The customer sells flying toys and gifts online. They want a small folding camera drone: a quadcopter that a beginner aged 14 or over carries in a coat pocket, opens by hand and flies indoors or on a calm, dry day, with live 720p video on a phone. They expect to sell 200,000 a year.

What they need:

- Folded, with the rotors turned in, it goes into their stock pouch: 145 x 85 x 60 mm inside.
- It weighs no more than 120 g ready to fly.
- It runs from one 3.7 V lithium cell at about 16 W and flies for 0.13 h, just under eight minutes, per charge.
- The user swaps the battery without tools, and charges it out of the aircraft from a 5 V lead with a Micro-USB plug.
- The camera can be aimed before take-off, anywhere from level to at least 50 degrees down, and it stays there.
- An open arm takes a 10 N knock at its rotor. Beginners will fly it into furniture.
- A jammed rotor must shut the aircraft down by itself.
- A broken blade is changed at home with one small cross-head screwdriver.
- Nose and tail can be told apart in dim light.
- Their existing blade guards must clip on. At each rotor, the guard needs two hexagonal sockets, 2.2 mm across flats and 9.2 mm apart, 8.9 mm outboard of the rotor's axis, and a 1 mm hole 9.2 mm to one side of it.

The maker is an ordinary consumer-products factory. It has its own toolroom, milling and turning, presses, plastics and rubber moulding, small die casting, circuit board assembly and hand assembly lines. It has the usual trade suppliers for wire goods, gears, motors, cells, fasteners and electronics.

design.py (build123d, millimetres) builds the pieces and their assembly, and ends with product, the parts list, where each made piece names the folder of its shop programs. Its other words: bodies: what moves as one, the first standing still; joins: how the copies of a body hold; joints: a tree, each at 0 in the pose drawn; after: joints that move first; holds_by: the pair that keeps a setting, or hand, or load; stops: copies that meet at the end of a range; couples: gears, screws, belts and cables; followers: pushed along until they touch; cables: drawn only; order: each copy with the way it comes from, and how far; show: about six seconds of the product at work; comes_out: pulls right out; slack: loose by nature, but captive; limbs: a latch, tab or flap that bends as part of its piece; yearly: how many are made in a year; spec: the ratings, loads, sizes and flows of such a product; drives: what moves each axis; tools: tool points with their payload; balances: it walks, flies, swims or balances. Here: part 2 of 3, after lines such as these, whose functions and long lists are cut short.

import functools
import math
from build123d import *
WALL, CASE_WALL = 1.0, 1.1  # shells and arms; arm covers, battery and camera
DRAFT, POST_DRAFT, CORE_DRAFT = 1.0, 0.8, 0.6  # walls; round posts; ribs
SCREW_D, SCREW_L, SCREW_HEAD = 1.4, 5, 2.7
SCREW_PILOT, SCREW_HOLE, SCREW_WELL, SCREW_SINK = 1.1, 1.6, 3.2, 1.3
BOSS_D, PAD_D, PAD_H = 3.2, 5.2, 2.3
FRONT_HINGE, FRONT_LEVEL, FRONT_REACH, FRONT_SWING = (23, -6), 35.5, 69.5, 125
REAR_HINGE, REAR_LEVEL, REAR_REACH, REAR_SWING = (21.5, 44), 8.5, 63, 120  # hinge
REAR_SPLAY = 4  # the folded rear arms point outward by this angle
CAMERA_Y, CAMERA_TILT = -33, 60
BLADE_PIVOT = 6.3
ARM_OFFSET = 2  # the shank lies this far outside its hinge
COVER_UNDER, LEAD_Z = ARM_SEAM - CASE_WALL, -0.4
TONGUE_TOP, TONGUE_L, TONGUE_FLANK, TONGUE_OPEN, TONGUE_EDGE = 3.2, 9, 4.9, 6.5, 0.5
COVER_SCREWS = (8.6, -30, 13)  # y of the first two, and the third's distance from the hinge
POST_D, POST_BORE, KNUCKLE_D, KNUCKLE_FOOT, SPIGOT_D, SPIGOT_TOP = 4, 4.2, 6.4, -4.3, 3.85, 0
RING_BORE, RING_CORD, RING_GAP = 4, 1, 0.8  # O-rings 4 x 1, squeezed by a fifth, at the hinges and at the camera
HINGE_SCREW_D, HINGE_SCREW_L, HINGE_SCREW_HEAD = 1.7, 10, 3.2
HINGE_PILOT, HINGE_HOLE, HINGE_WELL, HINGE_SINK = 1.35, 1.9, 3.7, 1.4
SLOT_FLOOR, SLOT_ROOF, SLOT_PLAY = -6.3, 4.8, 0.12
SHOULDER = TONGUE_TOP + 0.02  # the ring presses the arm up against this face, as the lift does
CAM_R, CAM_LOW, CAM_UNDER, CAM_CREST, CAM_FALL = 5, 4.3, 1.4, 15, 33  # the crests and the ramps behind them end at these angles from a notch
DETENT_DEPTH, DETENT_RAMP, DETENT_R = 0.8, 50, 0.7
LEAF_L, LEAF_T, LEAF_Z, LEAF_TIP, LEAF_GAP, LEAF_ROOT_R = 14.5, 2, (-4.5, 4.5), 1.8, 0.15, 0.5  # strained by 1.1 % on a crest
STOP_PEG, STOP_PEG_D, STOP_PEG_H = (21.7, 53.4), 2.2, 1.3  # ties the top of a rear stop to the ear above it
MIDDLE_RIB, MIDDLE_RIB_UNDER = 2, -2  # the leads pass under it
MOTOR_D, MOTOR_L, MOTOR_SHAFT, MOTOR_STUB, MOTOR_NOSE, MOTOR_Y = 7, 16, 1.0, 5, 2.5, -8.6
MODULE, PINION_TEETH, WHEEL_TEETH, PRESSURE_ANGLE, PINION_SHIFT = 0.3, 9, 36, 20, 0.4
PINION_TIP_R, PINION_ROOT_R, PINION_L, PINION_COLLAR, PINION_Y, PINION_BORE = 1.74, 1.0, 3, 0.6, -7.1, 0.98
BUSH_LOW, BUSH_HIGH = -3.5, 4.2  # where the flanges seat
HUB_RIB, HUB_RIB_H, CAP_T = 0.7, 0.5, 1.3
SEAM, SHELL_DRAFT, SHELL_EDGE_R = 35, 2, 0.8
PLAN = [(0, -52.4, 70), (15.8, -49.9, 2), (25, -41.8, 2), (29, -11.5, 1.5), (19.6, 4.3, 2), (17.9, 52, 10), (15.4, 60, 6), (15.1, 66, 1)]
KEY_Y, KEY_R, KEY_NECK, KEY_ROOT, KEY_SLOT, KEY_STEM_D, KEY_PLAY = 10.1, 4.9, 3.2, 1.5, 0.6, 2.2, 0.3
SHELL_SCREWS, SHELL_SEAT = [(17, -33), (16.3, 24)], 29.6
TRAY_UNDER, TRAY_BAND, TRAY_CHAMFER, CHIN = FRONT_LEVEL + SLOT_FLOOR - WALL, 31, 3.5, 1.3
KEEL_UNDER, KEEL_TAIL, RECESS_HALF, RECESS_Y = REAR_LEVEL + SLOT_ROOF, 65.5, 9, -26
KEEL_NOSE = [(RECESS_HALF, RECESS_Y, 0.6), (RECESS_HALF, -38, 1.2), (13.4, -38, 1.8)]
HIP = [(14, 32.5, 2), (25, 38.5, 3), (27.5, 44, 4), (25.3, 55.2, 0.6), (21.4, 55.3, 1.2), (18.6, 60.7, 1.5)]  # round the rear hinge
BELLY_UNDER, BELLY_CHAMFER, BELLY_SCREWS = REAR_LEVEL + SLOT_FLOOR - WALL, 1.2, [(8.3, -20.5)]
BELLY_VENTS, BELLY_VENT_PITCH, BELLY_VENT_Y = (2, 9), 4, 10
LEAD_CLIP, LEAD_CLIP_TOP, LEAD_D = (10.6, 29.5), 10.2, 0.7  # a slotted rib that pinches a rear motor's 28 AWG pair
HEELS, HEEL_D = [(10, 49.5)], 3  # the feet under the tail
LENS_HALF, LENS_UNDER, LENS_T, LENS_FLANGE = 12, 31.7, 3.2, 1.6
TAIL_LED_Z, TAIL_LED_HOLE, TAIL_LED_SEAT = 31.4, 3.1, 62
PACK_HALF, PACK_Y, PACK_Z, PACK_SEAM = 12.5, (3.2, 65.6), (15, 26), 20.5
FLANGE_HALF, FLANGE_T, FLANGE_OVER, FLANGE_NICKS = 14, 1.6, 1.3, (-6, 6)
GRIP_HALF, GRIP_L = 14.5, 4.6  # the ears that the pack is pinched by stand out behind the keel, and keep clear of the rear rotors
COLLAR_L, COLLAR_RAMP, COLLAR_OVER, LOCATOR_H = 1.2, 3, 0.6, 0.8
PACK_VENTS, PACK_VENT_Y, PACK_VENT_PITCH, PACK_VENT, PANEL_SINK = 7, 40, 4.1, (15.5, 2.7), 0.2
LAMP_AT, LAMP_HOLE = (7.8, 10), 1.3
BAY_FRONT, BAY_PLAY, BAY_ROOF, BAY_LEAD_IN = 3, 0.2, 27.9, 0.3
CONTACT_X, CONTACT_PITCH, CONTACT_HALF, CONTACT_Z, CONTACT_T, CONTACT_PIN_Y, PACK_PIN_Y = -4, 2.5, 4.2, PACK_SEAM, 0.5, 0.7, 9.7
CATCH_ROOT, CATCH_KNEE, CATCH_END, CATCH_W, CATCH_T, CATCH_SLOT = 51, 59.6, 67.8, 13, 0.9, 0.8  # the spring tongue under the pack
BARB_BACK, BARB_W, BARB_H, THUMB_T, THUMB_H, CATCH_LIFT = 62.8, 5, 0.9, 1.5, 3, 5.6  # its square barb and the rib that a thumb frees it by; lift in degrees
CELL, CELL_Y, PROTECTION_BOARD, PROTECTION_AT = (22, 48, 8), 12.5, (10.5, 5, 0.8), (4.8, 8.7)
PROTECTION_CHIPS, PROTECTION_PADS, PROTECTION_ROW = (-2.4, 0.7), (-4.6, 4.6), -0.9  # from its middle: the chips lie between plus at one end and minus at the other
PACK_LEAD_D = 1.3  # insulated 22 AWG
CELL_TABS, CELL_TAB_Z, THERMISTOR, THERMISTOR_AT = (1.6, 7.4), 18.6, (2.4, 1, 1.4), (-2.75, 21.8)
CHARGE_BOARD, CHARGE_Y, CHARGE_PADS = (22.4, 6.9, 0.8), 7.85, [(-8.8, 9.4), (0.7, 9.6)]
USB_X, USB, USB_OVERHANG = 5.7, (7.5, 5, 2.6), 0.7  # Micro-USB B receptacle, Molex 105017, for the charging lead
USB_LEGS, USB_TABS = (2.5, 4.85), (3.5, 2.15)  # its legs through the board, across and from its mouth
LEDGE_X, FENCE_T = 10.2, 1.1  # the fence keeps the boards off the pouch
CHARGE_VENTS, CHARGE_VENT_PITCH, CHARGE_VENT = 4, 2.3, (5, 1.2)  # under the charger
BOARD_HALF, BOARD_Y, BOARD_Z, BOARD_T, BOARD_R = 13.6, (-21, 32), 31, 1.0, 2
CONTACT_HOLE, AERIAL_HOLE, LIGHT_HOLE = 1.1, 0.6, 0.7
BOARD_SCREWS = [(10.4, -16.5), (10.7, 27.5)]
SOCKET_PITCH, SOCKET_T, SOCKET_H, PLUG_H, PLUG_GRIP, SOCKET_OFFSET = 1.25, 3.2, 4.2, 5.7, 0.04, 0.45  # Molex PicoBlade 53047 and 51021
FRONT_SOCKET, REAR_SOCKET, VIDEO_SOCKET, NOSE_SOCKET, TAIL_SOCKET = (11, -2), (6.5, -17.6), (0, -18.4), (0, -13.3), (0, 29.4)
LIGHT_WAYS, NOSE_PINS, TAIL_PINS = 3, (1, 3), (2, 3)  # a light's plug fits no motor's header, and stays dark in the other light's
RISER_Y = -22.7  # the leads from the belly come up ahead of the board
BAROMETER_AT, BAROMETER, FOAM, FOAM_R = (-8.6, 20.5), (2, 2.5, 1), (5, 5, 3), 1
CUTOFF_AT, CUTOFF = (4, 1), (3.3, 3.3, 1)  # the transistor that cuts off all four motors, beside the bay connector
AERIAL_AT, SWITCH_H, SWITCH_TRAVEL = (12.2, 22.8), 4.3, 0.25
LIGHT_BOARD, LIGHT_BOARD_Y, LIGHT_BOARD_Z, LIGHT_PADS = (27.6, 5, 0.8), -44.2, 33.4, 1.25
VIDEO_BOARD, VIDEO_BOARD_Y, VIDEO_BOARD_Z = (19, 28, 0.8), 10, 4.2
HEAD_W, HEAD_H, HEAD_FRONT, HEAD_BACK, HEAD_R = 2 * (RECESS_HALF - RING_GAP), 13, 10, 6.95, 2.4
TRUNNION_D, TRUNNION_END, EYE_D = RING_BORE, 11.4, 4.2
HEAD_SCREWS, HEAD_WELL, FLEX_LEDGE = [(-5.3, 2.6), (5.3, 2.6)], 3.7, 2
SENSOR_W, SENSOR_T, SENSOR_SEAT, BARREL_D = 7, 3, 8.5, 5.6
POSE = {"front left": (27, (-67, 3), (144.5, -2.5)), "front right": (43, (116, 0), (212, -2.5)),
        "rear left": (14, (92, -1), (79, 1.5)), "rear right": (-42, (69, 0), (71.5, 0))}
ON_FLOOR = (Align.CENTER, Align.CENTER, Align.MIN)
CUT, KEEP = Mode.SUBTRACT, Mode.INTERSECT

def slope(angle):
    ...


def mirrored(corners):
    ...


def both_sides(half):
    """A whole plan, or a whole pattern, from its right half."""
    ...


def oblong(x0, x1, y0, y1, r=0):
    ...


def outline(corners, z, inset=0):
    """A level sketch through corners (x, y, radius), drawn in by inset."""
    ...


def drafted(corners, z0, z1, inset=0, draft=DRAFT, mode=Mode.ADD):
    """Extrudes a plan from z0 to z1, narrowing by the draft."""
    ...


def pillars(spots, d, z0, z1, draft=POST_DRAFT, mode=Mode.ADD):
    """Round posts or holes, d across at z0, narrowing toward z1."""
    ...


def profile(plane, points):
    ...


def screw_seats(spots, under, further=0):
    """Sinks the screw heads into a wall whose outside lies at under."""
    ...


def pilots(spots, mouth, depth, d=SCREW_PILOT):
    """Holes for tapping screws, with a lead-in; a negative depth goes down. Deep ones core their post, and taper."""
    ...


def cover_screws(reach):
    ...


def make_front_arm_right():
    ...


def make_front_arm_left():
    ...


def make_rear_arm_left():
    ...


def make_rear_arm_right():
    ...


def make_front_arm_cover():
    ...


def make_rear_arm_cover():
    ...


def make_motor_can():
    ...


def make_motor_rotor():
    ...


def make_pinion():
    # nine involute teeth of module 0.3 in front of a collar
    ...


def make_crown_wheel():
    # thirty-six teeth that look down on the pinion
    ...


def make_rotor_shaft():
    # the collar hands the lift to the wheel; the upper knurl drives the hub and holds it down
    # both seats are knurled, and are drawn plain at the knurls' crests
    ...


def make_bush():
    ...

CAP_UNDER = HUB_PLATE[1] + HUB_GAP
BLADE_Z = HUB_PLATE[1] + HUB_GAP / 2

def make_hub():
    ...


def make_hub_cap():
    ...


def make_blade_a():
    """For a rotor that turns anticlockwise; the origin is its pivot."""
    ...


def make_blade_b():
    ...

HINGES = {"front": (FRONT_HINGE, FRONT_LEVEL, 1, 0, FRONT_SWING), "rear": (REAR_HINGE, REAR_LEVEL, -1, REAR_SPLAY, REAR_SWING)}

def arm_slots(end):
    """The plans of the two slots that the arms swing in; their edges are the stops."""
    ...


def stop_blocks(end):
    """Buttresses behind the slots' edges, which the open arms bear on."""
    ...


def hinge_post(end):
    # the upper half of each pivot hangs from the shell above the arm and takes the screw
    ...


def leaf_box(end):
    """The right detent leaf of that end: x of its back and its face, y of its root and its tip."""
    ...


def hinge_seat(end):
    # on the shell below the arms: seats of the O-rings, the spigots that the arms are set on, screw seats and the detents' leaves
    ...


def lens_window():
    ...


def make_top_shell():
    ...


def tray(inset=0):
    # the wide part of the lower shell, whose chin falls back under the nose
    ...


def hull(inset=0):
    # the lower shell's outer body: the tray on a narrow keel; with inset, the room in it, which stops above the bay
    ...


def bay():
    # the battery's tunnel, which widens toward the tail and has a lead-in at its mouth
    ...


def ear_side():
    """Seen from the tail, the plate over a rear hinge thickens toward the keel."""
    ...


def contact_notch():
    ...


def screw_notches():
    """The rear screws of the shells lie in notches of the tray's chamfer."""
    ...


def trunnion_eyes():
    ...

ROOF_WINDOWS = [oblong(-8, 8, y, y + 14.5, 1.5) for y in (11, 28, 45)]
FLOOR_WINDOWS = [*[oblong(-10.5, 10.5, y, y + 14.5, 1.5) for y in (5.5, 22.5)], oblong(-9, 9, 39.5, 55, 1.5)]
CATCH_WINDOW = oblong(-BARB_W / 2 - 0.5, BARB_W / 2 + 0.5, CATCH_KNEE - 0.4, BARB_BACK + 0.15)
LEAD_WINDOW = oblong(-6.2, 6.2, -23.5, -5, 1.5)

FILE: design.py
def make_lower_shell():
    # the chassis: tray, keel with the battery bay, and the ears over the rear hinges
    shell_screws, board_screws, belly_screws = both_sides(SHELL_SCREWS), both_sides(BOARD_SCREWS), both_sides(BELLY_SCREWS)
    outside, middle, room, tunnel = hull(), hull(WALL / 2), hull(WALL), bay()
    with BuildPart() as ears:
        drafted([(12.5, 32.5, 0), *HIP[1:], (12.5, HIP[-1][1], 0)], KEEL_UNDER, KEEL_UNDER + 3, draft=0)
        extrude(profile(Plane.XZ, ear_side()), KEEL_TAIL, dir=(0, 1, 0), mode=KEEP)
        mirror(about=Plane.YZ)
    with BuildPart() as fittings:
        for x, y in BOARD_SCREWS:
            for post in (right := oblong(x - 1.7, x + (4 if y < 0 else 1.7), y - 1.7, y + 1.7, 1.6), mirrored(right)):
                drafted(post, KEEL_UNDER, BOARD_Z, draft=CORE_DRAFT)
        drafted(oblong(CONTACT_X - 0.6, CONTACT_X + 0.6, -3.4, BAY_FRONT), KEEL_UNDER, CONTACT_Z - 0.1, draft=CORE_DRAFT)
        drafted(oblong(CONTACT_X - 2.5, CONTACT_X + 2.5, -2.9, -1.55), KEEL_UNDER, BAY_ROOF - 2, draft=CORE_DRAFT)
        for block in (right := oblong(12.3, 15.1, LIGHT_BOARD_Y - 2.5, LIGHT_BOARD_Y + 1.3), mirrored(right)):
            drafted(block, TRAY_UNDER, SEAM)
        drafted(oblong(-2.8, 2.8, TAIL_LED_SEAT, KEEL_TAIL), BAY_ROOF - 0.3, SEAM - 0.8)
        for block in stop_blocks("front"):
            drafted(block, TRAY_UNDER, SEAM)
        back, _, root, _ = leaf_box("front")
        for tie in (right := oblong(back, 28, root - 0.2, root - 1.4), mirrored(right)):  # from the leaves' roots to the walls
            drafted(tie, TRAY_UNDER, SEAM, draft=CORE_DRAFT)
        pillars(shell_screws, PAD_D + 0.1, TRAY_UNDER, SHELL_SEAT + PAD_H)
        add(middle, mode=KEEP)
    with BuildPart() as part:
        add([outside, ears.part])
        pillars(both_sides([FRONT_HINGE]), 2 * CAM_R - 0.3, TRAY_UNDER, TRAY_UNDER + WALL, 0)
        add(room, mode=CUT)
        for slot in arm_slots("front"):
            drafted(slot, SEAM, TRAY_UNDER + WALL, mode=CUT)
        drafted(lens_window(), SEAM, LENS_UNDER, mode=CUT)
        add(fittings.part)
        screw_seats(shell_screws, SHELL_SEAT, 2)
        for notch in screw_notches():
            drafted(notch, TRAY_UNDER, SHELL_SEAT + SCREW_SINK, mode=CUT)
        pilots(board_screws, BOARD_Z, -5)
        half, high, thick = LIGHT_BOARD[0] / 2 + 0.15, LIGHT_BOARD[1] / 2, LIGHT_BOARD[2]
        drafted(oblong(-half, half, LIGHT_BOARD_Y - thick - 0.15, LIGHT_BOARD_Y + 0.15), SEAM, LIGHT_BOARD_Z - high, mode=CUT)
        hinge_seat("front")
        pillars(both_sides([REAR_HINGE]), KNUCKLE_D, KEEL_UNDER, REAR_LEVEL + SHOULDER)
        hinge_post("rear")
        pillars(both_sides([STOP_PEG]), STOP_PEG_D + 0.08, KEEL_UNDER, KEEL_UNDER + 3, mode=CUT)
        pillars(belly_screws, BOSS_D + 0.2, KEEL_UNDER, BELLY_UNDER + PAD_H)
        pilots(belly_screws, BELLY_UNDER + PAD_H, 4.8)
        # battery bay and its windows, the way for the leads, the camera's eyes and the tail light's hole
        add(tunnel, mode=CUT)
        drafted(contact_notch(), BAY_ROOF + 0.1, CONTACT_Z - 0.1, mode=CUT)
        for window in ROOF_WINDOWS:
            drafted(window, BAY_ROOF + 0.1, PACK_Z[1], mode=CUT)
        for window in (*FLOOR_WINDOWS, CATCH_WINDOW, LEAD_WINDOW):
            drafted(window, KEEL_UNDER, PACK_Z[0], mode=CUT)
        add(trunnion_eyes(), mode=CUT)
        with Locations(Plane.XZ.shift_origin((0, 0, TAIL_LED_Z)).offset(-KEEL_TAIL)):
            Cylinder(TAIL_LED_HOLE / 2, 2 * (KEEL_TAIL - TAIL_LED_SEAT) + 0.2, mode=CUT)
    return part.part


def belly_plan():
    return both_sides([*KEEL_NOSE, *HIP])


@functools.cache
def belly(inset=0):
    lean = (KEEL_UNDER - BELLY_UNDER - BELLY_CHAMFER) * slope(DRAFT)
    with BuildPart() as body:
        drafted(belly_plan(), KEEL_UNDER, BELLY_UNDER + inset, inset)
        edge = 13.4 - lean - 1.4 * inset
        for side in (1, -1):
            extrude(profile(Plane.XZ.offset(40), [(side * (edge - BELLY_CHAMFER - 1), BELLY_UNDER - 1), (side * (edge + 3), BELLY_UNDER - 1), (side * (edge + 3), BELLY_UNDER + BELLY_CHAMFER + 3)]), 71, dir=(0, 1, 0), mode=CUT)
    return body.part


def flex_notch():
    return oblong(-3.7, 3.7, RECESS_Y - 9, RECESS_Y + 3)


def make_belly_cover():
    # closes the keel, and carries the rear arms, the camera and the video board
    screws, floor = both_sides(BELLY_SCREWS), BELLY_UNDER + WALL
    outside, middle, room = belly(), belly(WALL / 2), belly(WALL)
    stop = math.radians(CAMERA_TILT)  # the lip that the camera's chin meets when it looks right down
    lip = CAMERA_Y + (HEAD_H / 2 - (KEEL_UNDER - floor) * math.cos(stop)) / math.sin(stop) - 0.25
    with BuildPart() as stops:
        for block in stop_blocks("rear"):
            drafted(block, floor, KEEL_UNDER, draft=CORE_DRAFT)
        pillars(both_sides([STOP_PEG]), STOP_PEG_D + 0.6, floor, KEEL_UNDER, CORE_DRAFT)
        x, y = LEAD_CLIP
        for rib in (right := oblong(x - 2, x + 3, y - WALL / 2, y + WALL / 2), mirrored(right)):
            drafted(rib, floor, LEAD_CLIP_TOP, draft=CORE_DRAFT)
        slot = [(LEAD_D / 2 - 0.05, REAR_LEVEL + LEAD_Z - 1.7), (LEAD_D / 2, REAR_LEVEL + LEAD_Z + 0.8), (LEAD_D + 0.2, LEAD_CLIP_TOP)]
        for at in (-x, x):
            extrude(profile(Plane.XZ.offset(-y), [(at + u, z) for u, z in both_sides(slot)]), WALL, both=True, mode=CUT)
        add(middle, mode=KEEP)
    with BuildPart() as part:
        add(outside)
        drafted(oblong(-3, 3, lip, RECESS_Y + 0.6), floor, BELLY_UNDER, draft=0)
        add(room, mode=CUT)
        for slot in arm_slots("rear"):
            drafted(slot, KEEL_UNDER, floor, mode=CUT)
        add(stops.part)
        pillars(both_sides([STOP_PEG]), STOP_PEG_D, KEEL_UNDER, KEEL_UNDER + STOP_PEG_H - 0.3)
        pillars(both_sides([STOP_PEG]), STOP_PEG_D - 0.05, KEEL_UNDER + STOP_PEG_H - 0.3, KEEL_UNDER + STOP_PEG_H, 40)
        hinge_seat("rear")
        pillars(both_sides(HEELS), HEEL_D, BELLY_UNDER, 0, 15)
        pillars(screws, PAD_D, floor, BELLY_UNDER + PAD_H)
        screw_seats(screws, BELLY_UNDER)
        drafted(flex_notch(), KEEL_UNDER, floor, mode=CUT)
        add(trunnion_eyes(), mode=CUT)
        # the video board lies on two ribs with lips, over the vents
        half, length, _ = VIDEO_BOARD
        for rib in (right := oblong(half / 2 - 1, half / 2 + 1.1, VIDEO_BOARD_Y - length / 2 - 1.1, VIDEO_BOARD_Y + length / 2 + 1.1), mirrored(right)):
            drafted(rib, floor, VIDEO_BOARD_Z + 0.8)
        drafted(oblong(-half / 2 - 0.1, half / 2 + 0.1, VIDEO_BOARD_Y - length / 2 - 0.1, VIDEO_BOARD_Y + length / 2 + 0.1), VIDEO_BOARD_Z + 0.8, VIDEO_BOARD_Z, mode=CUT)
        with BuildSketch(Plane.XY.offset(BELLY_UNDER)):
            with Locations((0, BELLY_VENT_Y)):
                with GridLocations(7.6, BELLY_VENT_PITCH, *BELLY_VENTS):
                    SlotOverall(6, 1.8)
        extrude(amount=WALL, mode=CUT)
    return part.part


def make_nose_lens():
    # trapped in the window between the shells by its two flanges
    face, behind = tray(), tray(WALL + 0.15)
    with BuildPart() as flanges:
        add(behind)
        drafted(oblong(-LENS_HALF - LENS_FLANGE, LENS_HALF + LENS_FLANGE, -56, -44), SEAM, LENS_UNDER, mode=KEEP)
    with BuildPart() as part:
        add(face)
        drafted(oblong(-LENS_HALF, LENS_HALF, -56, -44), SEAM, LENS_UNDER, mode=KEEP)
        add(flanges.part)
        drafted(both_sides(PLAN), LENS_UNDER, SEAM, LENS_T, mode=CUT)
    return part.part


# ---------------------------------------------------------------- camera

def head_plan():
    return oblong(-HEAD_W / 2, HEAD_W / 2, -HEAD_H / 2, HEAD_H / 2, HEAD_R)


def half_trunnions(way):
    with BuildSketch(Plane.YZ.offset(HEAD_W / 2 - 0.6)) as section:
        Circle(TRUNNION_D / 2)
        split(bisect_by=Plane.XZ, keep=Keep.BOTTOM if way > 0 else Keep.TOP)
    pin = extrude(section.sketch, TRUNNION_END - HEAD_W / 2 + 0.6)
    mirror(pin, Plane.YZ)


def make_camera_front():
    # carries the camera module behind a sunk bezel, and half of each trunnion
    inside = SENSOR_SEAT
    with BuildPart() as part:
        drafted(head_plan(), 0, HEAD_FRONT)
        chamfer(part.edges().group_by(Axis.Z)[-1], 0.5)
        half_trunnions(1)
        drafted(head_plan(), 0, inside, CASE_WALL, mode=CUT)
        drafted(oblong(-5.6, 5.6, -4.4, 4.4, 1.6), HEAD_FRONT, HEAD_FRONT - 0.4, draft=30, mode=CUT)
        for x, y in HEAD_SCREWS:
            boss = [(abs(x) - 1.6, y - 1.6, 1.2), (HEAD_W / 2 - 0.6, y - 1.6, 0), (HEAD_W / 2 - 0.6, y + 1.6, 0), (abs(x) - 1.6, y + 1.6, 1.2)]
            drafted(boss if x > 0 else mirrored(boss), inside, 0, draft=CORE_DRAFT)
        drafted(oblong(-2.5, 2.5, -HEAD_H / 2 + 0.7, -SENSOR_W / 2 - 0.05), inside, inside - 2)
        pilots(HEAD_SCREWS, 0, 6)
        pillars([(0, 0)], BARREL_D + 0.1, inside, HEAD_FRONT, 0, CUT)
    return part.part


@functools.cache
def camera_back_body(inset=0):
    """Square above, where it stops against the keel; round below, where it turns."""
    r, back = HEAD_H / 2 - inset - 0.2, HEAD_BACK - inset
    with BuildPart() as body:
        drafted(head_plan(), 0, -back, inset)
        with BuildSketch(Plane.YZ):
            with BuildLine():
                Polyline((-r - 1, 0), (-r - 1, 1), (9, 1), (9, -9), (0, -9), (0, -back))
                ThreePointArc((0, -back), (-(r + 0.4) * math.sqrt(0.5), -(r + 0.4) * math.sqrt(0.5)), (-r - 0.3, 0))
                Line((-r - 0.3, 0), (-r - 1, 0))
            make_face()
        extrude(amount=10, both=True, mode=KEEP)
    return body.part


def flex_slot():
    return oblong(-3, 3, -HEAD_H / 2 - 1, -0.6)


def make_camera_back():
    # screwed to the front, with a slot for the flex cable
    outside, room = camera_back_body(), camera_back_body(CASE_WALL)
    with BuildPart() as part:
        add(outside)
        half_trunnions(-1)
        add(room, mode=CUT)
        for x, y in HEAD_SCREWS:
            boss = oblong(abs(x) - 2.9, HEAD_W / 2 - 0.5, y - 2.9, HEAD_H / 2 - 0.5, 2)
            drafted(boss if x > 0 else mirrored(boss), 0.5 - HEAD_BACK, 0, draft=CORE_DRAFT)
        pillars(HEAD_SCREWS, HEAD_WELL, -HEAD_BACK, -CASE_WALL, mode=CUT)
        pillars(HEAD_SCREWS, SCREW_HOLE, -CASE_WALL, 0, 0, CUT)
        drafted(flex_slot(), -HEAD_BACK - 0.5, -FLEX_LEDGE, mode=CUT)
    return part.part


def make_camera_module():
    with BuildPart() as module:
        with Locations((0, 0, -SENSOR_T)):
            Box(SENSOR_W, SENSOR_W, SENSOR_T, align=ON_FLOOR)
        pillars([(0, 0)], BARREL_D, 0, 1.2, 0)
        pillars([(0, 0)], 4, 1.2, 0.6, 55, CUT)
    return module.part


def make_friction_ring():
    with BuildPart() as ring:
        Torus((RING_BORE + RING_CORD) / 2, RING_CORD / 2)
    return ring.part


# ---------------------------------------------------------------- battery

PACK_END = PACK_Y[1] + GRIP_L
PACK_FLOOR = PACK_Z[0] + CASE_WALL
CHARGE_Z = PACK_SEAM - CHARGE_BOARD[2]
CATCH_UNDER = PACK_Z[0] - COLLAR_OVER
USB_MOUTH = CHARGE_Y - CHARGE_BOARD[1] / 2 - USB_OVERHANG
PACK_PINS = [(CONTACT_X + k * CONTACT_PITCH, PACK_PIN_Y) for k in (-1, 0, 1)]


def pack_plan():
    return oblong(-PACK_HALF, PACK_HALF, PACK_Y[0], PACK_END - 0.1, 1.3)


def grip_room(face, inset):
    """The hollow in the ears of the half with that face; with no inset, the ears themselves."""
    end = face - math.copysign(inset, face - PACK_SEAM)
    rows = ((GRIP_HALF, PACK_SEAM, 0), (GRIP_HALF - 0.3, (PACK_SEAM + end) / 2, 0.05), (FLANGE_HALF + 0.1, end, 0.1))
    return Solid.make_loft([outline(oblong(-half, half, PACK_Y[1] + lean, PACK_END - lean, 0.8), z, inset).outer_wire() for half, z, lean in rows], True)


def pack_half(face):
    """Half the battery's case, from the seam to that face, with the ramped collar that centres it in the bay's mouth, the ears and the flange."""
    way, flat = math.copysign(1, face - PACK_SEAM), PACK_Y[1] - COLLAR_L
    ramp, crest = flat - COLLAR_RAMP, face + way * COLLAR_OVER
    drafted(pack_plan(), PACK_SEAM, face)
    drafted(both_sides([(PACK_HALF - 0.1, ramp, 0), (PACK_HALF + COLLAR_OVER, flat, 0), (PACK_HALF + COLLAR_OVER, PACK_Y[1] + 0.5, 0)]), PACK_SEAM, crest)
    extrude(profile(Plane.YZ, [(ramp, face), (ramp + 0.2, face), (flat, crest), (ramp, crest)]), GRIP_HALF, both=True, mode=CUT)
    add(grip_room(face, 0))
    drafted(oblong(-FLANGE_HALF, FLANGE_HALF, PACK_END - FLANGE_T, PACK_END - 0.1, 0.5), face, face + way * FLANGE_OVER)
    drafted(pack_plan(), PACK_SEAM, face - way * CASE_WALL, CASE_WALL, mode=CUT)
    add(grip_room(face, CASE_WALL + 0.15), mode=CUT)


def socket_notch():
    return oblong(CONTACT_X - CONTACT_HALF - 0.2, CONTACT_X + CONTACT_HALF + 0.2, PACK_Y[0] - 2, PACK_Y[0] + 5.2)


def usb_window():
    return oblong(USB_X - USB[0] / 2 - 0.2, USB_X + USB[0] / 2 + 0.2, PACK_Y[0] - 1, PACK_Y[0] + 1.6)


def board_ledges(end):
    """The plans of the ledges, or of the ribs above them, which hold the charge board by its ends."""
    right = oblong(LEDGE_X, PACK_HALF - 0.5, PACK_Y[0] + 0.9, end)
    return right, mirrored(right)


def make_battery_top():
    top = PACK_Z[1]
    with BuildPart() as part:
        pack_half(top)
        drafted(socket_notch(), top, PACK_SEAM, mode=CUT)
        drafted(usb_window(), PACK_SEAM, PACK_SEAM + USB[2] + 0.2, mode=CUT)
        reach = (PACK_VENTS - 1) * PACK_VENT_PITCH / 2 + 3.4
        panel = oblong(-9.2, 9.2, PACK_VENT_Y - reach, PACK_VENT_Y + reach, 2.5)
        drafted(panel, top, top - PANEL_SINK, draft=30, mode=CUT)
        drafted(panel, top - CASE_WALL, top - CASE_WALL - PANEL_SINK, -0.6, 30)
        with BuildSketch(Plane.XY.offset(top)):
            with Locations((0, PACK_VENT_Y)):
                with GridLocations(0, PACK_VENT_PITCH, 1, PACK_VENTS):
                    SlotOverall(*PACK_VENT)
            with Locations(LAMP_AT):
                Circle(LAMP_HOLE / 2)
        extrude(amount=-CASE_WALL - PANEL_SINK, mode=CUT)
        for x in FLANGE_NICKS:
            drafted(oblong(x - 0.4, x + 0.4, PACK_END - FLANGE_T - 0.5, PACK_END + 0.5), top + FLANGE_OVER, top + FLANGE_OVER - 0.5, draft=15, mode=CUT)
        # ribs that hold the board and the Micro-USB socket down
        for rib in board_ledges(CELL_Y - FENCE_T - 0.05):
            drafted(rib, top - CASE_WALL, PACK_SEAM, draft=CORE_DRAFT)
        drafted(oblong(USB_X - 3, USB_X + 3, USB_MOUTH + USB[1] - 1.6, USB_MOUTH + USB[1] - 0.6), top - CASE_WALL, PACK_SEAM + USB[2], draft=CORE_DRAFT)
    return part.part


def catch_slot():
    return oblong(-CATCH_W / 2 - CATCH_SLOT, CATCH_W / 2 + CATCH_SLOT, CATCH_ROOT, CATCH_END + CATCH_SLOT - 0.1)


def make_battery_bottom():
    # with the ledges for the charge board and the spring tongue that locks the pack in its bay
    under, tip = PACK_Z[0], CATCH_UNDER - BARB_H
    with BuildPart() as part:
        pack_half(under)
        for ledge in (*board_ledges(CELL_Y - FENCE_T / 2), oblong(0, 1.1, PACK_Y[0] + 0.9, PROTECTION_AT[1] - PROTECTION_BOARD[1] / 2 - 0.1)):
            drafted(ledge, PACK_FLOOR, CHARGE_Z, draft=CORE_DRAFT)
        drafted(oblong(0.5 - PACK_HALF, PACK_HALF - 0.5, CELL_Y - FENCE_T, CELL_Y), PACK_FLOOR, PACK_SEAM, draft=CORE_DRAFT)
        # four tongues locate the upper half for welding: two on the fence, and two on ribs in the tail
        for rib in (right := oblong(LEDGE_X, PACK_HALF - 0.5, PACK_Y[1] - 1, PACK_END - 0.6), mirrored(right)):
            drafted(rib, PACK_FLOOR, PACK_SEAM, draft=CORE_DRAFT)
        for ends in ((CELL_Y - FENCE_T + 0.05, CELL_Y - 0.05), (PACK_Y[1] - 0.9, PACK_END - CASE_WALL - 0.25)):
            for tongue in (right := oblong(LEDGE_X + 0.05, PACK_HALF - CASE_WALL - 0.05, *ends), mirrored(right)):
                drafted(tongue, PACK_SEAM, PACK_SEAM + LOCATOR_H)
        for x in CELL_TABS:
            drafted(oblong(x - 1.7, x + 1.7, CELL_Y - FENCE_T - 0.1, CELL_Y + 0.1), PACK_SEAM, CELL_TAB_Z - 0.4, mode=CUT)
        with BuildSketch(Plane.XY.offset(under)):
            with Locations((CONTACT_X - 0.8, CHARGE_Y)):
                with GridLocations(CHARGE_VENT_PITCH, 0, CHARGE_VENTS, 1):
                    SlotOverall(*CHARGE_VENT, rotation=90)
        extrude(amount=CASE_WALL, mode=CUT)
        # the tongue slopes away from the pouch, so that it has room to lift
        drafted(catch_slot(), CATCH_UNDER, PACK_FLOOR, draft=0, mode=CUT)
        side = [(CATCH_ROOT, under), (CATCH_KNEE, CATCH_UNDER), (CATCH_END, CATCH_UNDER), (CATCH_END, CATCH_UNDER + CATCH_T), (CATCH_KNEE, CATCH_UNDER + CATCH_T), (CATCH_ROOT, PACK_FLOOR)]
        extrude(profile(Plane.YZ, side), CATCH_W / 2, both=True)
        extrude(profile(Plane.YZ, [(CATCH_KNEE, CATCH_UNDER), (BARB_BACK - 0.5, tip), (BARB_BACK, tip), (BARB_BACK, CATCH_UNDER)]), BARB_W / 2, both=True)
        drafted(oblong(-CATCH_W / 2, CATCH_W / 2, CATCH_END - THUMB_T, CATCH_END, 0.6), CATCH_UNDER, CATCH_UNDER - THUMB_H, draft=2)
    return part.part


def make_cell():
    with BuildPart() as cell:
        Box(*CELL, align=(Align.CENTER, Align.MIN, Align.MIN))
        fillet(cell.edges(), 1.5)
    return cell.part


def make_thermistor():
    with BuildPart() as bead:
        Box(*THERMISTOR, align=(Align.CENTER, Align.MAX, Align.CENTER))
        fillet(bead.edges().filter_by(Axis.Y), 0.5)
    return bead.part


def make_protection_board():
    with BuildPart() as board:
        Box(*PROTECTION_BOARD, align=ON_FLOOR)
        with Locations(*[(x, PROTECTION_ROW, PROTECTION_BOARD[2]) for x in PROTECTION_CHIPS]):
            Box(2.9, 2.8, 1, align=ON_FLOOR)
    return board.part


def make_charge_board():
    with BuildPart() as board:
        Box(*CHARGE_BOARD, align=ON_FLOOR)
        with BuildSketch():
            with Locations((USB_X, USB_MOUTH - CHARGE_Y)):
                with Locations(*both_sides([USB_LEGS])):
                    Circle(0.85 / 2)
                with Locations(*both_sides([USB_TABS])):
                    SlotOverall(1.3, 0.6, rotation=90)
            with Locations(*[(x, y - CHARGE_Y) for x, y in PACK_PINS]):
                Circle(CONTACT_HOLE / 2)
        extrude(amount=CHARGE_BOARD[2], mode=CUT)
    return board.part


def make_charge_socket():
    from_mouth = (Align.CENTER, Align.MIN, Align.CENTER)
    with BuildPart() as socket:
        with Locations((0, 0, USB[2] / 2)):
            Box(*USB, align=from_mouth)
            Box(6.9, 3.5, 1.85, align=from_mouth, mode=CUT)
        with Locations((0, 0.8, USB[2] / 2 + 0.35)):
            Box(5, 2.8, 0.6, align=from_mouth)
        with Locations(*both_sides([USB_LEGS])):
            Box(0.5, 0.3, CHARGE_BOARD[2], align=(Align.CENTER, Align.CENTER, Align.MAX))
        with Locations(*both_sides([USB_TABS])):
            Box(0.3, 0.8, CHARGE_BOARD[2], align=(Align.CENTER, Align.CENTER, Align.MAX))
    return socket.part


def make_pack_socket():
    tails = PACK_PIN_Y - PACK_Y[0] - 0.1
    with BuildPart() as socket:
        Box(2 * CONTACT_HALF, 4.9, 5.3, align=(Align.CENTER, Align.MIN, Align.MIN))
        with Locations(*[(k * CONTACT_PITCH, 0, 1.6) for k in (-1, 0, 1)]):
            Box(CONTACT_T + 0.04, 4.1, 4, align=(Align.CENTER, Align.MIN, Align.MIN), mode=CUT)
        with Locations(*[(k * CONTACT_PITCH, 0, 0) for k in (-1, 0, 1)]):
            Box(1, tails + 0.5, 0.6, align=(Align.CENTER, Align.MIN, Align.MIN))
        pillars([(k * CONTACT_PITCH, tails) for k in (-1, 0, 1)], 0.9, 0, -CHARGE_BOARD[2] - 0.5, 0)
    return socket.part


def make_bay_connector():
    # three blades in a block that hangs under the flight board
    drop = BOARD_Z - CONTACT_Z
    with BuildPart() as connector:
        Box(2 * CONTACT_HALF, 4.4, drop, align=(Align.CENTER, Align.CENTER, Align.MAX))
        with Locations(*[(k * CONTACT_PITCH, 0, 2 - drop) for k in (-1, 0, 1)]):
            Box(CONTACT_T, 6.3, 2.8, align=(Align.CENTER, Align.MIN, Align.MIN))
        pillars([(k * CONTACT_PITCH, 0) for k in (-1, 0, 1)], 0.9, 0, BOARD_T + 1, 0)
    return connector.part


# ---------------------------------------------------------------- electronics

BOARD_TOP = BOARD_Z + BOARD_T
SOCKETS = {"front left": (mirrored([FRONT_SOCKET])[0], -90, 2), "front right": (FRONT_SOCKET, 90, 2), "nose": (NOSE_SOCKET, 0, LIGHT_WAYS), "tail": (TAIL_SOCKET, 0, LIGHT_WAYS),
           "rear left": (mirrored([REAR_SOCKET])[0], -90, 2), "rear right": (REAR_SOCKET, 90, 2), "video": (VIDEO_SOCKET, 0, 4)}  # place, angle, ways; all stand on top of the board


def socket_place(name):
    (x, y), angle, _ = SOCKETS[name]
    return Pos(x, y, BOARD_TOP) * Rot(0, 0, angle)


def ways_of(count):
    return [((k - (count - 1) / 2) * SOCKET_PITCH, 0) for k in range(count)]


def socket_pins(name):
    return [tuple((socket_place(name) * Pos(*way)).position)[:2] for way in ways_of(SOCKETS[name][2])]

CONTACT_PINS = [(CONTACT_X + k * CONTACT_PITCH, CONTACT_PIN_Y) for k in (-1, 0, 1)]


def make_flight_board():
    with BuildPart() as board:
        extrude(outline(oblong(-BOARD_HALF, BOARD_HALF, *BOARD_Y, BOARD_R), 0), BOARD_T, dir=(0, 0, 1))
        pillars(both_sides(BOARD_SCREWS), SCREW_HOLE, 0, BOARD_T, 0, CUT)
        pillars([pin for name in SOCKETS for pin in socket_pins(name)], 0.5, 0, BOARD_T, 0, CUT)
        pillars(CONTACT_PINS, CONTACT_HOLE, 0, BOARD_T, 0, CUT)
        pillars([AERIAL_AT], AERIAL_HOLE, 0, BOARD_T, 0, CUT)
    return board.part


def make_light_board():
    with BuildPart() as board:
        Box(*LIGHT_BOARD, align=ON_FLOOR)
        pillars([(-LIGHT_PADS, 0), (LIGHT_PADS, 0)], LIGHT_HOLE, 0, LIGHT_BOARD[2], 0, CUT)
    return board.part


def socket(count):
    """A header of 1.25 mm pitch, keyed by the slot in one wall."""
    length = (count - 1) * SOCKET_PITCH + 3
    with BuildPart() as header:
        with Locations((0, SOCKET_OFFSET)):
            Box(length, SOCKET_T, SOCKET_H, align=ON_FLOOR)
        with Locations((0, SOCKET_OFFSET, 1.4)):
            Box(length - 0.9, SOCKET_T - 0.8, SOCKET_H, align=ON_FLOOR, mode=CUT)
        with Locations((0, SOCKET_OFFSET + SOCKET_T / 2, 1.4)):
            Box(1, 1, SOCKET_H, align=ON_FLOOR, mode=CUT)
        pillars(ways_of(count), 0.36, 0, -BOARD_T - 0.9, 0)
    return header.part


def plug(count):
    length = (count - 1) * SOCKET_PITCH + 3
    with BuildPart() as housing:
        with Locations((0, SOCKET_OFFSET, 1.4)):
            Box(length - 0.9, SOCKET_T - 0.8 + PLUG_GRIP, SOCKET_H - 1.4, align=ON_FLOOR)
        with Locations((0, SOCKET_OFFSET + SOCKET_T / 2 - 0.4, 1.4)):
            Box(0.9, 0.8, SOCKET_H - 1.4, align=ON_FLOOR)
        with Locations((0, SOCKET_OFFSET, SOCKET_H)):
            Box(length, SOCKET_T - 0.4, PLUG_H - SOCKET_H, align=ON_FLOOR)
    return housing.part


def make_socket():
    return socket(2)


def make_plug():
    return plug(2)


def make_light_socket():
    return socket(LIGHT_WAYS)


def make_light_plug():
    return plug(LIGHT_WAYS)


def make_video_socket():
    return socket(4)


def make_video_plug():
    return plug(4)


def make_switch_body():
    with BuildPart() as body:
        Box(6, 6, 3.5, align=ON_FLOOR)
        with GridLocations(7.4, 4.5, 2, 2):
            Box(1.6, 0.7, 0.3, align=ON_FLOOR)
        pillars([(0, 0)], 3.7, 3.5, 2.7 - SWITCH_TRAVEL, 0, CUT)
    return body.part


def make_switch_button():
    with BuildPart() as button:
        pillars([(0, 0)], 3.5, 2.7, SWITCH_H, 0)
        chamfer(button.edges().group_by(Axis.Z)[-1], 0.15)
    return button.part


def make_barometer():
    with BuildPart() as sensor:
        Box(*BAROMETER, align=ON_FLOOR)
    return sensor.part


def make_barometer_foam():
    with BuildPart() as foam:
        with BuildSketch():
            RectangleRounded(*FOAM[:2], FOAM_R)
        extrude(amount=FOAM[2])
    return foam.part


def make_cutoff_transistor():
    with BuildPart() as transistor:
        Box(*CUTOFF, align=ON_FLOOR)
    return transistor.part


def make_video_board():
    """Wi-Fi camera module: shielded radio, flash, flex connector and a small chip."""
    thick = VIDEO_BOARD[2]
    with BuildPart() as module:
        Box(*VIDEO_BOARD, align=ON_FLOOR)
        for x, y, size in ((0, 3, (11, 11, 1.5)), (0, -11.5, (11, 4, 1.2)), (-4, 11, (5, 3.6, 1)), (4, -6, (3, 3, 1))):
            with Locations((x, y, thick)):
                Box(*size, align=ON_FLOOR)
    return module.part


def make_tail_light():
    with BuildPart() as lamp:
        pillars([(0, 0)], 3.8, 0, 1, 0)
        pillars([(0, 0)], 3, 1, 5.16, 0)
        fillet(lamp.edges().group_by(Axis.Z)[-1], 1.45)
        with Locations((-1.27, 0), (1.27, 0)):
            Box(0.5, 0.5, 4, align=(Align.CENTER, Align.CENTER, Align.MAX))
    return lamp.part


def tapping_screw(d, length, head):
    high = 0.43 * head
    with BuildPart() as screw:
        revolve(profile(Plane.XZ, [(0, -length), (0.1 * d, -length), (d / 2, 0.8 * d - length), (d / 2, 0), (head / 2, 0), (head / 2, 0.55 * high), (0.35 * head, high), (0, high)]))
        with Locations((0, 0, high)):
            for turn in (0, 90):
                Box(0.55 * head, 0.12 * head, high, rotation=(0, 0, turn), mode=CUT)
    return screw.part


def make_screw():
    return tapping_screw(SCREW_D, SCREW_L, SCREW_HEAD)


def make_hinge_screw():
    return tapping_screw(HINGE_SCREW_D, HINGE_SCREW_L, HINGE_SCREW_HEAD)


# ---------------------------------------------------------------- places

CORNERS = list(POSE)
UPSIDE_DOWN = Rot(180, 0, 0)


def end_of(corner):
    return corner.split()[0]


def side_of(corner):
    return 1 if corner.endswith("right") else -1


def hand_of(corner):
    """+1 if the arm's outer side is its own +x. Those rotors turn clockwise."""
    return side_of(corner) * HINGES[end_of(corner)][2]


def reach_of(corner):
    return FRONT_REACH if end_of(corner) == "front" else REAR_REACH


def heading_of(corner):
    return 0 if end_of(corner) == "front" else 180 + side_of(corner) * REAR_SPLAY


def hinge_of(corner):
    (x, y), level = HINGES[end_of(corner)][:2]
    return Vector(side_of(corner) * x, y, level)


def arm_place(corner):
    return Pos(hinge_of(corner)) * Rot(0, 0, heading_of(corner)) * Pos(hand_of(corner) * ARM_OFFSET, reach_of(corner))


def on_motor_axis(corner, y):
    return arm_place(corner) * Plane((0, y, 0), x_dir=(-1, 0, 0), z_dir=(0, 1, 0)).location


def hub_place(corner):
    return Pos(arm_place(corner).position) * Rot(0, 0, POSE[corner][0])


def blade_place(corner, k):
    direction, lift = POSE[corner][1 + k]
    pivot = hub_place(corner) * Pos(BLADE_PIVOT * (1 - 2 * k), 0, BLADE_Z)
    return Pos(pivot.position) * Rot(0, 0, direction) * Rot(0, -lift, 0)


def blade_fold(corner, k):
    """How far a blade stands from its flying position, anticlockwise."""
    return (POSE[corner][1 + k][0] - POSE[corner][0] - 180 * k + 180) % 360 - 180


HEAD_PLACE = Pos(0, CAMERA_Y, KEEL_UNDER) * Rot(90, 0, 0)
LIGHT_PLACE = Pos(0, LIGHT_BOARD_Y, LIGHT_BOARD_Z) * Rot(90, 0, 0)
TAIL_LIGHT_PLACE = Pos(0, TAIL_LED_SEAT - 1, TAIL_LED_Z) * Rot(-90, 0, 0)
SCREW_PLACES = {
    **{f"{c} cover": [arm_place(c) * Pos(x, y, COVER_UNDER + SCREW_SINK) * UPSIDE_DOWN for x, y in cover_screws(reach_of(c))] for c in CORNERS},
    **{f"{c} hub": [hub_place(c) * Pos(0, 0, CAP_UNDER + CAP_T)] for c in CORNERS},
    "board": [Pos(x, y, BOARD_TOP) for x, y in both_sides(BOARD_SCREWS)],
    "shell": [Pos(x, y, SHELL_SEAT + SCREW_SINK) * UPSIDE_DOWN for x, y in both_sides(SHELL_SCREWS)],
    "belly": [Pos(x, y, BELLY_UNDER + SCREW_SINK) * UPSIDE_DOWN for x, y in both_sides(BELLY_SCREWS)],
    "camera": [HEAD_PLACE * Pos(x, y, -CASE_WALL) * UPSIDE_DOWN for x, y in HEAD_SCREWS],
}
RING_PLACES = [*[Pos(hinge_of(c)) * Pos(0, 0, KNUCKLE_FOOT - RING_GAP / 2) for c in CORNERS], *[HEAD_PLACE * Pos(side * (HEAD_W + RING_GAP) / 2, 0, 0) * Rot(0, 90, 0) for side in (-1, 1)]]
TWO_WAY, LIGHTS = [[name for name, (_, _, ways) in SOCKETS.items() if ways == count] for count in (2, LIGHT_WAYS)]

if __name__ == "__main__":
    front_cover, rear_cover, can, rotor, pinion = make_front_arm_cover(), make_rear_arm_cover(), make_motor_can(), make_motor_rotor(), make_pinion()
    wheel, shaft, bush, hub, cap = make_crown_wheel(), make_rotor_shaft(), make_bush(), make_hub(), make_hub_cap()
    blade_a, blade_b, screw, hinge_screw = make_blade_a(), make_blade_b(), make_screw(), make_hinge_screw()
    two_way_socket, two_way_plug, ring = make_socket(), make_plug(), make_friction_ring()
    light_socket, light_plug = make_light_socket(), make_light_plug()
    assembly = Compound(children=[
        Location() * make_lower_shell(),  # Lower shell-1
        Location() * make_top_shell(),  # Top shell-1
        Location() * make_belly_cover(),  # Belly cover-1
        Location() * make_nose_lens(),  # Nose lens-1
        arm_place("front left") * make_front_arm_left(),  # Front arm left-1
        arm_place("front right") * make_front_arm_right(),  # Front arm right-1
        arm_place("rear left") * make_rear_arm_left(),  # Rear arm left-1
        arm_place("rear right") * make_rear_arm_right(),  # Rear arm right-1
        *[arm_place(c) * front_cover for c in CORNERS[:2]],  # Front arm cover
        *[arm_place(c) * rear_cover for c in CORNERS[2:]],  # Rear arm cover
        *[on_motor_axis(c, MOTOR_Y) * can for c in CORNERS],  # Motor can
        *[on_motor_axis(c, MOTOR_Y) * rotor for c in CORNERS],  # Motor rotor
        *[on_motor_axis(c, PINION_Y) * pinion for c in CORNERS],  # Pinion
        *[arm_place(c) * wheel for c in CORNERS],  # Crown wheel
        *[hub_place(c) * shaft for c in CORNERS],  # Rotor shaft
        *[arm_place(c) * seat * bush for c in CORNERS for seat in (Pos(0, 0, BUSH_LOW), Pos(0, 0, BUSH_HIGH) * UPSIDE_DOWN)],  # Bush
        *[hub_place(c) * hub for c in CORNERS],  # Hub
        *[hub_place(c) * cap for c in CORNERS],  # Hub cap
        *[blade_place(c, k) * blade_a for c in CORNERS if hand_of(c) < 0 for k in (0, 1)],  # Blade A
        *[blade_place(c, k) * blade_b for c in CORNERS if hand_of(c) > 0 for k in (0, 1)],  # Blade B
        HEAD_PLACE * make_camera_front(),  # Camera front-1
        HEAD_PLACE * make_camera_back(),  # Camera back-1
        HEAD_PLACE * Pos(0, 0, SENSOR_SEAT) * make_camera_module(),  # Camera module-1
        *[place * ring for place in RING_PLACES],  # Friction ring
        Location() * make_battery_top(),  # Battery top-1
        Location() * make_battery_bottom(),  # Battery bottom-1
        Pos(0, CELL_Y, PACK_FLOOR) * make_cell(),  # Cell-1
        Pos(THERMISTOR_AT[0], CELL_Y, THERMISTOR_AT[1]) * make_thermistor(),  # Thermistor-1
        Pos(*PROTECTION_AT, PACK_FLOOR) * make_protection_board(),  # Protection board-1
        Pos(0, CHARGE_Y, CHARGE_Z) * make_charge_board(),  # Charge board-1
        Pos(USB_X, USB_MOUTH, PACK_SEAM) * make_charge_socket(),  # Charge socket-1
        Pos(CONTACT_X, PACK_Y[0] + 0.1, CONTACT_Z) * make_pack_socket(),  # Pack socket-1
        Pos(0, 0, BOARD_Z) * make_flight_board(),  # Flight board-1
        Pos(CONTACT_X, CONTACT_PIN_Y, BOARD_Z) * make_bay_connector(),  # Bay connector-1
        Pos(0, KEY_Y, BOARD_TOP) * make_switch_body(),  # Switch body-1
        Pos(0, KEY_Y, BOARD_TOP) * make_switch_button(),  # Switch button-1
        Pos(*BAROMETER_AT, BOARD_TOP) * make_barometer(),  # Barometer-1
        Pos(*CUTOFF_AT, BOARD_TOP) * make_cutoff_transistor(),  # Cutoff transistor-1
        Pos(*BAROMETER_AT, BOARD_TOP + BAROMETER[2]) * make_barometer_foam(),  # Barometer foam-1
        *[socket_place(name) * two_way_socket for name in TWO_WAY],  # Socket
        *[socket_place(name) * two_way_plug for name in TWO_WAY],  # Plug
        *[socket_place(name) * light_socket for name in LIGHTS],  # Light socket
        *[socket_place(name) * light_plug for name in LIGHTS],  # Light plug
        socket_place("video") * make_video_socket(),  # Video socket-1
        socket_place("video") * make_video_plug(),  # Video plug-1
        Pos(0, VIDEO_BOARD_Y, VIDEO_BOARD_Z) * make_video_board(),  # Video board-1
        LIGHT_PLACE * make_light_board(),  # Light board-1
        TAIL_LIGHT_PLACE * make_tail_light(),  # Tail light-1
        *[place * screw for places in SCREW_PLACES.values() for place in places],  # Screw
        *[Pos(hinge_of(c)) * Pos(0, 0, SLOT_FLOOR - WALL + HINGE_SINK) * UPSIDE_DOWN * hinge_screw for c in CORNERS],  # Hinge screw
    ])


# ---------------------------------------------------------------- product

UP, DOWN, AFT, AHEAD = [0, 0, 1], [0, 0, -1], [0, 1, 0], [0, -1, 0]
GEARING = WHEEL_TEETH / PINION_TEETH
MOTOR_RATED, MOTOR_PEAK, MOTOR_RPM, MESH_EFFICIENCY = 0.0007, 0.0009, 36000, 0.85  # N m at 1.15 A, N m at 1.5 A, under load on a full cell
KNOCK = 10  # N at the pod: ten times the aircraft's weight, and over six times what unfolding asks


def point(place, *local):
    return [round(v, 3) + 0 for v in (place * Pos(*local)).position]


def heading(place, *local):
    return [round(v, 4) + 0 for v in ((place * Pos(*local)).position - place.position).normalized()]


def one(piece, corner):
    return f"{piece}-{CORNERS.index(corner) + 1}"


def arm_name(corner):
    return f"{end_of(corner).capitalize()} arm {corner.split()[1]}-1"


def cover_name(corner):
    return f"{end_of(corner).capitalize()} arm cover-{CORNERS.index(corner) % 2 + 1}"


def bush_name(corner, upper):
    return f"Bush-{2 * CORNERS.index(corner) + 1 + upper}"


def blade_name(corner, k):
    return f"Blade {'B' if hand_of(corner) > 0 else 'A'}-{CORNERS.index(corner) // 2 * 2 + k + 1}"


def screws(use):
    uses = [name for name, places in SCREW_PLACES.items() for _ in places]
    return [f"Screw-{k + 1}" for k, name in enumerate(uses) if name == use]


def plug_name(name, part="Plug"):
    if name in LIGHTS:
        return f"Light {part.lower()}-{LIGHTS.index(name) + 1}"
    return f"Video {part.lower()}-1" if name == "video" else f"{part}-{TWO_WAY.index(name) + 1}"


def shell_under(corner):
    return "Lower shell-1" if end_of(corner) == "front" else "Belly cover-1"


def swing_of(corner):
    return HINGES[end_of(corner)][4]


def put(copies, way, travel):
    return {"put": [copies] if isinstance(copies, str) else copies, "from": way, "travel": travel}


def blade_steps(corner):
    lower_first = sorted((1, 0), key=lambda k: POSE[corner][1 + k][1])
    return [*[put(blade_name(corner, k), UP, 12) for k in lower_first], put(one("Hub cap", corner), UP, 10), put(screws(f"{corner} hub"), UP, 8)]


def arm_group(corner):
    along = heading(arm_place(corner), 0, 1, 0)
    return {"group": f"{corner} arm", "steps": [
        {"put": [arm_name(corner)]}, put(bush_name(corner, 1), DOWN, 15),
        {"group": f"{corner} spindle", "steps": [{"put": [one("Rotor shaft", corner)]}, put(one("Crown wheel", corner), UP, 16)]}, put(f"@{corner} spindle", DOWN, 20),
        {"group": f"{corner} motor", "steps": [{"put": [one("Motor can", corner), one("Motor rotor", corner)]}, put(one("Pinion", corner), along, 6)]}, put(f"@{corner} motor", DOWN, 12),
        {"group": f"{corner} cover", "steps": [{"put": [cover_name(corner)]}, put(bush_name(corner, 0), UP, 6)]}, put(f"@{corner} cover", DOWN, 10),
        put(screws(f"{corner} cover"), DOWN, 8), put(one("Hub", corner), UP, 10), *(blade_steps(corner) if end_of(corner) == "rear" else [])]}


def lead(d, colour, *through):
    return {"d": d, "finish": f"{colour} pvc", "through": [list(p) for p in through]}


def into_plug(name, way):
    place = socket_place(name)
    return "frame", point(place, *ways_of(SOCKETS[name][2])[way], PLUG_H), heading(place, 0, 0, -1)


def motor_lead(corner, way):
    """From the motor's back along the channel's inner wall, out under the cam, and round a loop of slack to its plug."""
    place, hand, side, reach, body = arm_place(corner), hand_of(corner), side_of(corner), reach_of(corner), f"{corner} arm"
    z, x, back = LEAD_Z - 1.2 * way, -2.55 * hand, MOTOR_Y - MOTOR_L + 0.4
    in_arm = lambda x, y, z, *toward: (body, point(place, x, y, z), heading(place, *(toward or (0, -1, 0))))
    run = [in_arm(x * 0.8, back, z), in_arm(x, COVER_SCREWS[1], MIDDLE_RIB_UNDER - 0.5 - 0.8 * way), in_arm(x, COVER_SCREWS[2] - reach, z), in_arm(x - 0.1 * hand, TONGUE_OPEN + 0.6 - reach, z, -0.2 * hand, -1, 0),
           in_arm(-4.6 * hand, 4.1 - reach, z, -hand, -0.5, 0)]
    level, end = HINGES[end_of(corner)][1] + z, into_plug(corner, way)
    if end_of(corner) == "front":
        run += [("frame", [side * 15.6, -1.6, level], [-side, 0.3, 0]), ("frame", [side * 13.4, 3, level + 1.2], [-0.3 * side, 1, 0.6]), ("frame", [side * 11.6, 4.6 + way, 39.4 - 0.4 * way], [-0.3 * side, -0.2, 1]),
                ("frame", [end[1][0], end[1][1] + 2.6, 41.4 + 0.8 * way], AHEAD)]
    else:
        (clip_x, clip_y), pin = LEAD_CLIP, end[1]
        riser = RISER_Y - (pin[1] > REAR_SOCKET[1]) * SOCKET_PITCH
        loop = [(14.6, 38.6, -1, 0), (11.4, 42, 0, 1), (11.4, 45.5, 0, 1), (8.2, 48.7, -1, 0), (5, 45.5, 0, -1), (5, 41, 0, -1), (clip_x, clip_y + 1.5, 0, -1), (clip_x, clip_y - 1.5, 0, -1), (clip_x, 0, 0, -1)]
        run += [("frame", [side * x, y, level], [side * u, v, 0]) for x, y, u, v in loop]
        run += [("frame", [side * (4.3 + way), -12, KEEL_UNDER - 0.5], [0, -0.4, 1]), ("frame", [pin[0], riser, BOARD_Z - 4], UP), *over_edge(pin, riser)]
    return lead(LEAD_D, (("red", "blue") if hand > 0 else ("white", "black"))[way], *run, end)


def over_edge(pin, riser):
    """Up past the board's front edge, and over in a half circle to a plug."""
    x, y, z = pin
    return [("frame", [x, riser, z], UP), ("frame", [x, (y + riser) / 2, z + (y - riser) / 2], AFT)]


def video_lead(way):
    """With an S of slack in the keel, so that the belly can be lowered."""
    end, pad = into_plug("video", way), VIDEO_BOARD_Z + VIDEO_BOARD[2]
    x = end[1][0]
    bends = [(VIDEO_BOARD_Y - 7, pad, UP), (-2, KEEL_UNDER - 2.2, AHEAD), (-15, KEEL_UNDER - 1.8, AHEAD), (-18, KEEL_UNDER + 1.2, UP), (-15, 17.5, AFT), (-9, 17.5, AFT), (-6, 20.5, UP), (-9, 23.5, AHEAD),
             (RISER_Y + 4, 23.5, AHEAD), (RISER_Y, 27.5, UP)]
    return lead(0.6, ("red", "black", "yellow", "white")[way], *[("frame", [x, y, z], toward) for y, z, toward in bends], *over_edge(end[1], RISER_Y), end)


def nose_lead(way):
    end, x = into_plug("nose", NOSE_PINS[way] - 1), LIGHT_PADS * (2 * way - 1)
    return lead(0.6, ("red", "black")[way], ("frame", [x, LIGHT_BOARD_Y, LIGHT_BOARD_Z], AFT), ("frame", [x, -32, 37.5], [0, 1, 0.5]), ("frame", [end[1][0], end[1][1] - 4.5, 42.2], AFT), end)


def tail_lead(way):
    end, x = into_plug("tail", TAIL_PINS[way] - 1), 1.27 * (2 * way - 1)
    return lead(0.6, ("red", "black")[way], ("frame", point(TAIL_LIGHT_PLACE, x, 0, -4), AHEAD), ("frame", [x, 45, 35], [0, -1, 0.5]), ("frame", [end[1][0], end[1][1] + 3, 40.8], AHEAD), end)


def strip(*through):
    # a nickel strip 3 wide, drawn as one strand of its thickness
    return {"d": 0.2, "finish": "nickel", "through": [["battery", *p] for p in through]}


def cell_tab(x):
    return strip(([x, CELL_Y, CELL_TAB_Z], AHEAD), ([x, CELL_Y - 1.8, PACK_FLOOR + PROTECTION_BOARD[2]], DOWN))


def pack_lead(way):
    """From an end of the protection board to its land under the charge board: plus dips under the charger, minus climbs over the chips."""
    pad = Vector(PROTECTION_AT[0] + PROTECTION_PADS[way], PROTECTION_AT[1] + PROTECTION_ROW, PACK_FLOOR + PROTECTION_BOARD[2] + PACK_LEAD_D / 2)
    land = Vector(*CHARGE_PADS[way], CHARGE_Z - PACK_LEAD_D / 2)
    run, (bow, climbs) = land - pad, ((-0.5, (0, 1.5, 3.5)), (0.65, (5.5, 0.8, 0)))[way]
    spots = pad, pad + run / 2 + Vector(0, 0, bow), land
    return lead(PACK_LEAD_D, ("red", "black")[way], *[("battery", point(Pos(spot), 0, 0, 0), heading(Pos(spot), run.X, run.Y, climb)) for spot, climb in zip(spots, climbs)])


def thermistor_lead(way):
    (x, y), side = PACK_PINS[1 + way], 2 * way - 1
    return lead(0.3, "black", ("battery", [THERMISTOR_AT[0] + 0.6 * side, CELL_Y - THERMISTOR[1], THERMISTOR_AT[1]], AHEAD), ("battery", [x + 0.7 * side, y + 0.3, PACK_SEAM], DOWN))


def camera_flex():
    # 5 wide with 20 tracks, folded twice for slack, and drawn as one strand of its thickness
    socket = VIDEO_BOARD_Z + 1.4
    bends = [(RECESS_Y + 3, 10, [0, 1, -0.3]), (-11, 9.4, AFT), (-9.4, 7.8, DOWN), (-11, 6.2, AHEAD), (-17, 6.2, AHEAD), (-18.5, 4.7, DOWN), (-17, 3.2, AFT), (-11, 3.2, AFT), (VIDEO_BOARD_Y - 13.5, socket, AFT)]
    return {"d": 0.2, "finish": "amber polyimide", "through": [["camera", point(HEAD_PLACE, 0, -1.5, SENSOR_SEAT - SENSOR_T), AFT], ["camera", point(HEAD_PLACE, 0, -1.6, -4.5), AFT],
                                                               *[["frame", [0, y, z], toward] for y, z, toward in bends]]}


def detent_limb(corner):
    end, side = end_of(corner), side_of(corner)
    (back, face, root, tip), level, way = leaf_box(end), *HINGES[end][1:3]
    xs, ys = sorted((side * (back - 0.7), side * (face + 1.2))), sorted((root + way * 0.1, tip + way * 0.2))
    return {"name": f"{corner} detent", "of": shell_under(corner), "at": [side * (back + face) / 2, root, level + sum(LEAF_Z) / 2], "axis": [0, 0, side * way], "range": [0, DETENT_ANGLE],
            "box": [[xs[k], ys[k], level + LEAF_Z[k] + 0.2 * k - 0.1] for k in (0, 1)]}


def moulded(folder, material="ABS", finish="black plastic"):
    return {"folder": folder, "material": material, "finish": finish}


def bought(name, material, finish, grams):
    return {"bought": name, "material": material, "finish": finish, "grams": grams}


MOTOR = "coreless motor 7 x 16, knurled shaft 1, 3.7 V, 55000 rpm, 1.5 A"
SWITCH = "tactile switch 6 x 6 x 4.3, surface mount, 1.6 N"
OPEN = {f"{c} hinge": swing_of(c) for c in CORNERS}
FLUNG = {f"{c} blade {k + 1}": -blade_fold(c, k) for c in CORNERS for k in (0, 1)}
KEY_ANGLE = math.degrees((KEY_PLAY + SWITCH_TRAVEL) / (KEY_Y - KEY_ROOT))
DETENT_ANGLE = round(math.degrees(DETENT_DEPTH / LEAF_L) + 0.2, 1)

product = {
    "name": "Folding camera quadcopter",
    "yearly": 200000,
    "pieces": {
        "Top shell": moulded("top_shell"), "Lower shell": moulded("lower_shell"), "Belly cover": moulded("belly_cover"), "Nose lens": moulded("nose_lens", "PC", "clear"),
        "Front arm left": moulded("front_arm_left"), "Front arm right": moulded("front_arm_right"), "Rear arm left": moulded("rear_arm_left"), "Rear arm right": moulded("rear_arm_right"),
        "Front arm cover": moulded("front_arm_cover"), "Rear arm cover": moulded("rear_arm_cover"),
        "Pinion": moulded("pinion", "PA6", "white plastic"), "Crown wheel": moulded("crown_wheel", "acetal (POM)"),
        "Rotor shaft": {"folder": "rotor_shaft", "material": "stainless steel 420", "finish": "steel"},
        "Hub": moulded("hub", "PA6"), "Hub cap": moulded("hub_cap"), "Blade A": moulded("blade_a", "PP"), "Blade B": moulded("blade_b", "PP"),
        "Camera front": moulded("camera_front"), "Camera back": moulded("camera_back"), "Battery top": moulded("battery_top"), "Battery bottom": moulded("battery_bottom"),
        "Flight board": {"folder": "flight_board", "material": "FR4", "finish": "green"}, "Light board": {"folder": "light_board", "material": "FR4", "finish": "white"},
        "Barometer foam": {"folder": "barometer_foam", "material": "foam", "finish": "dark grey foam"},
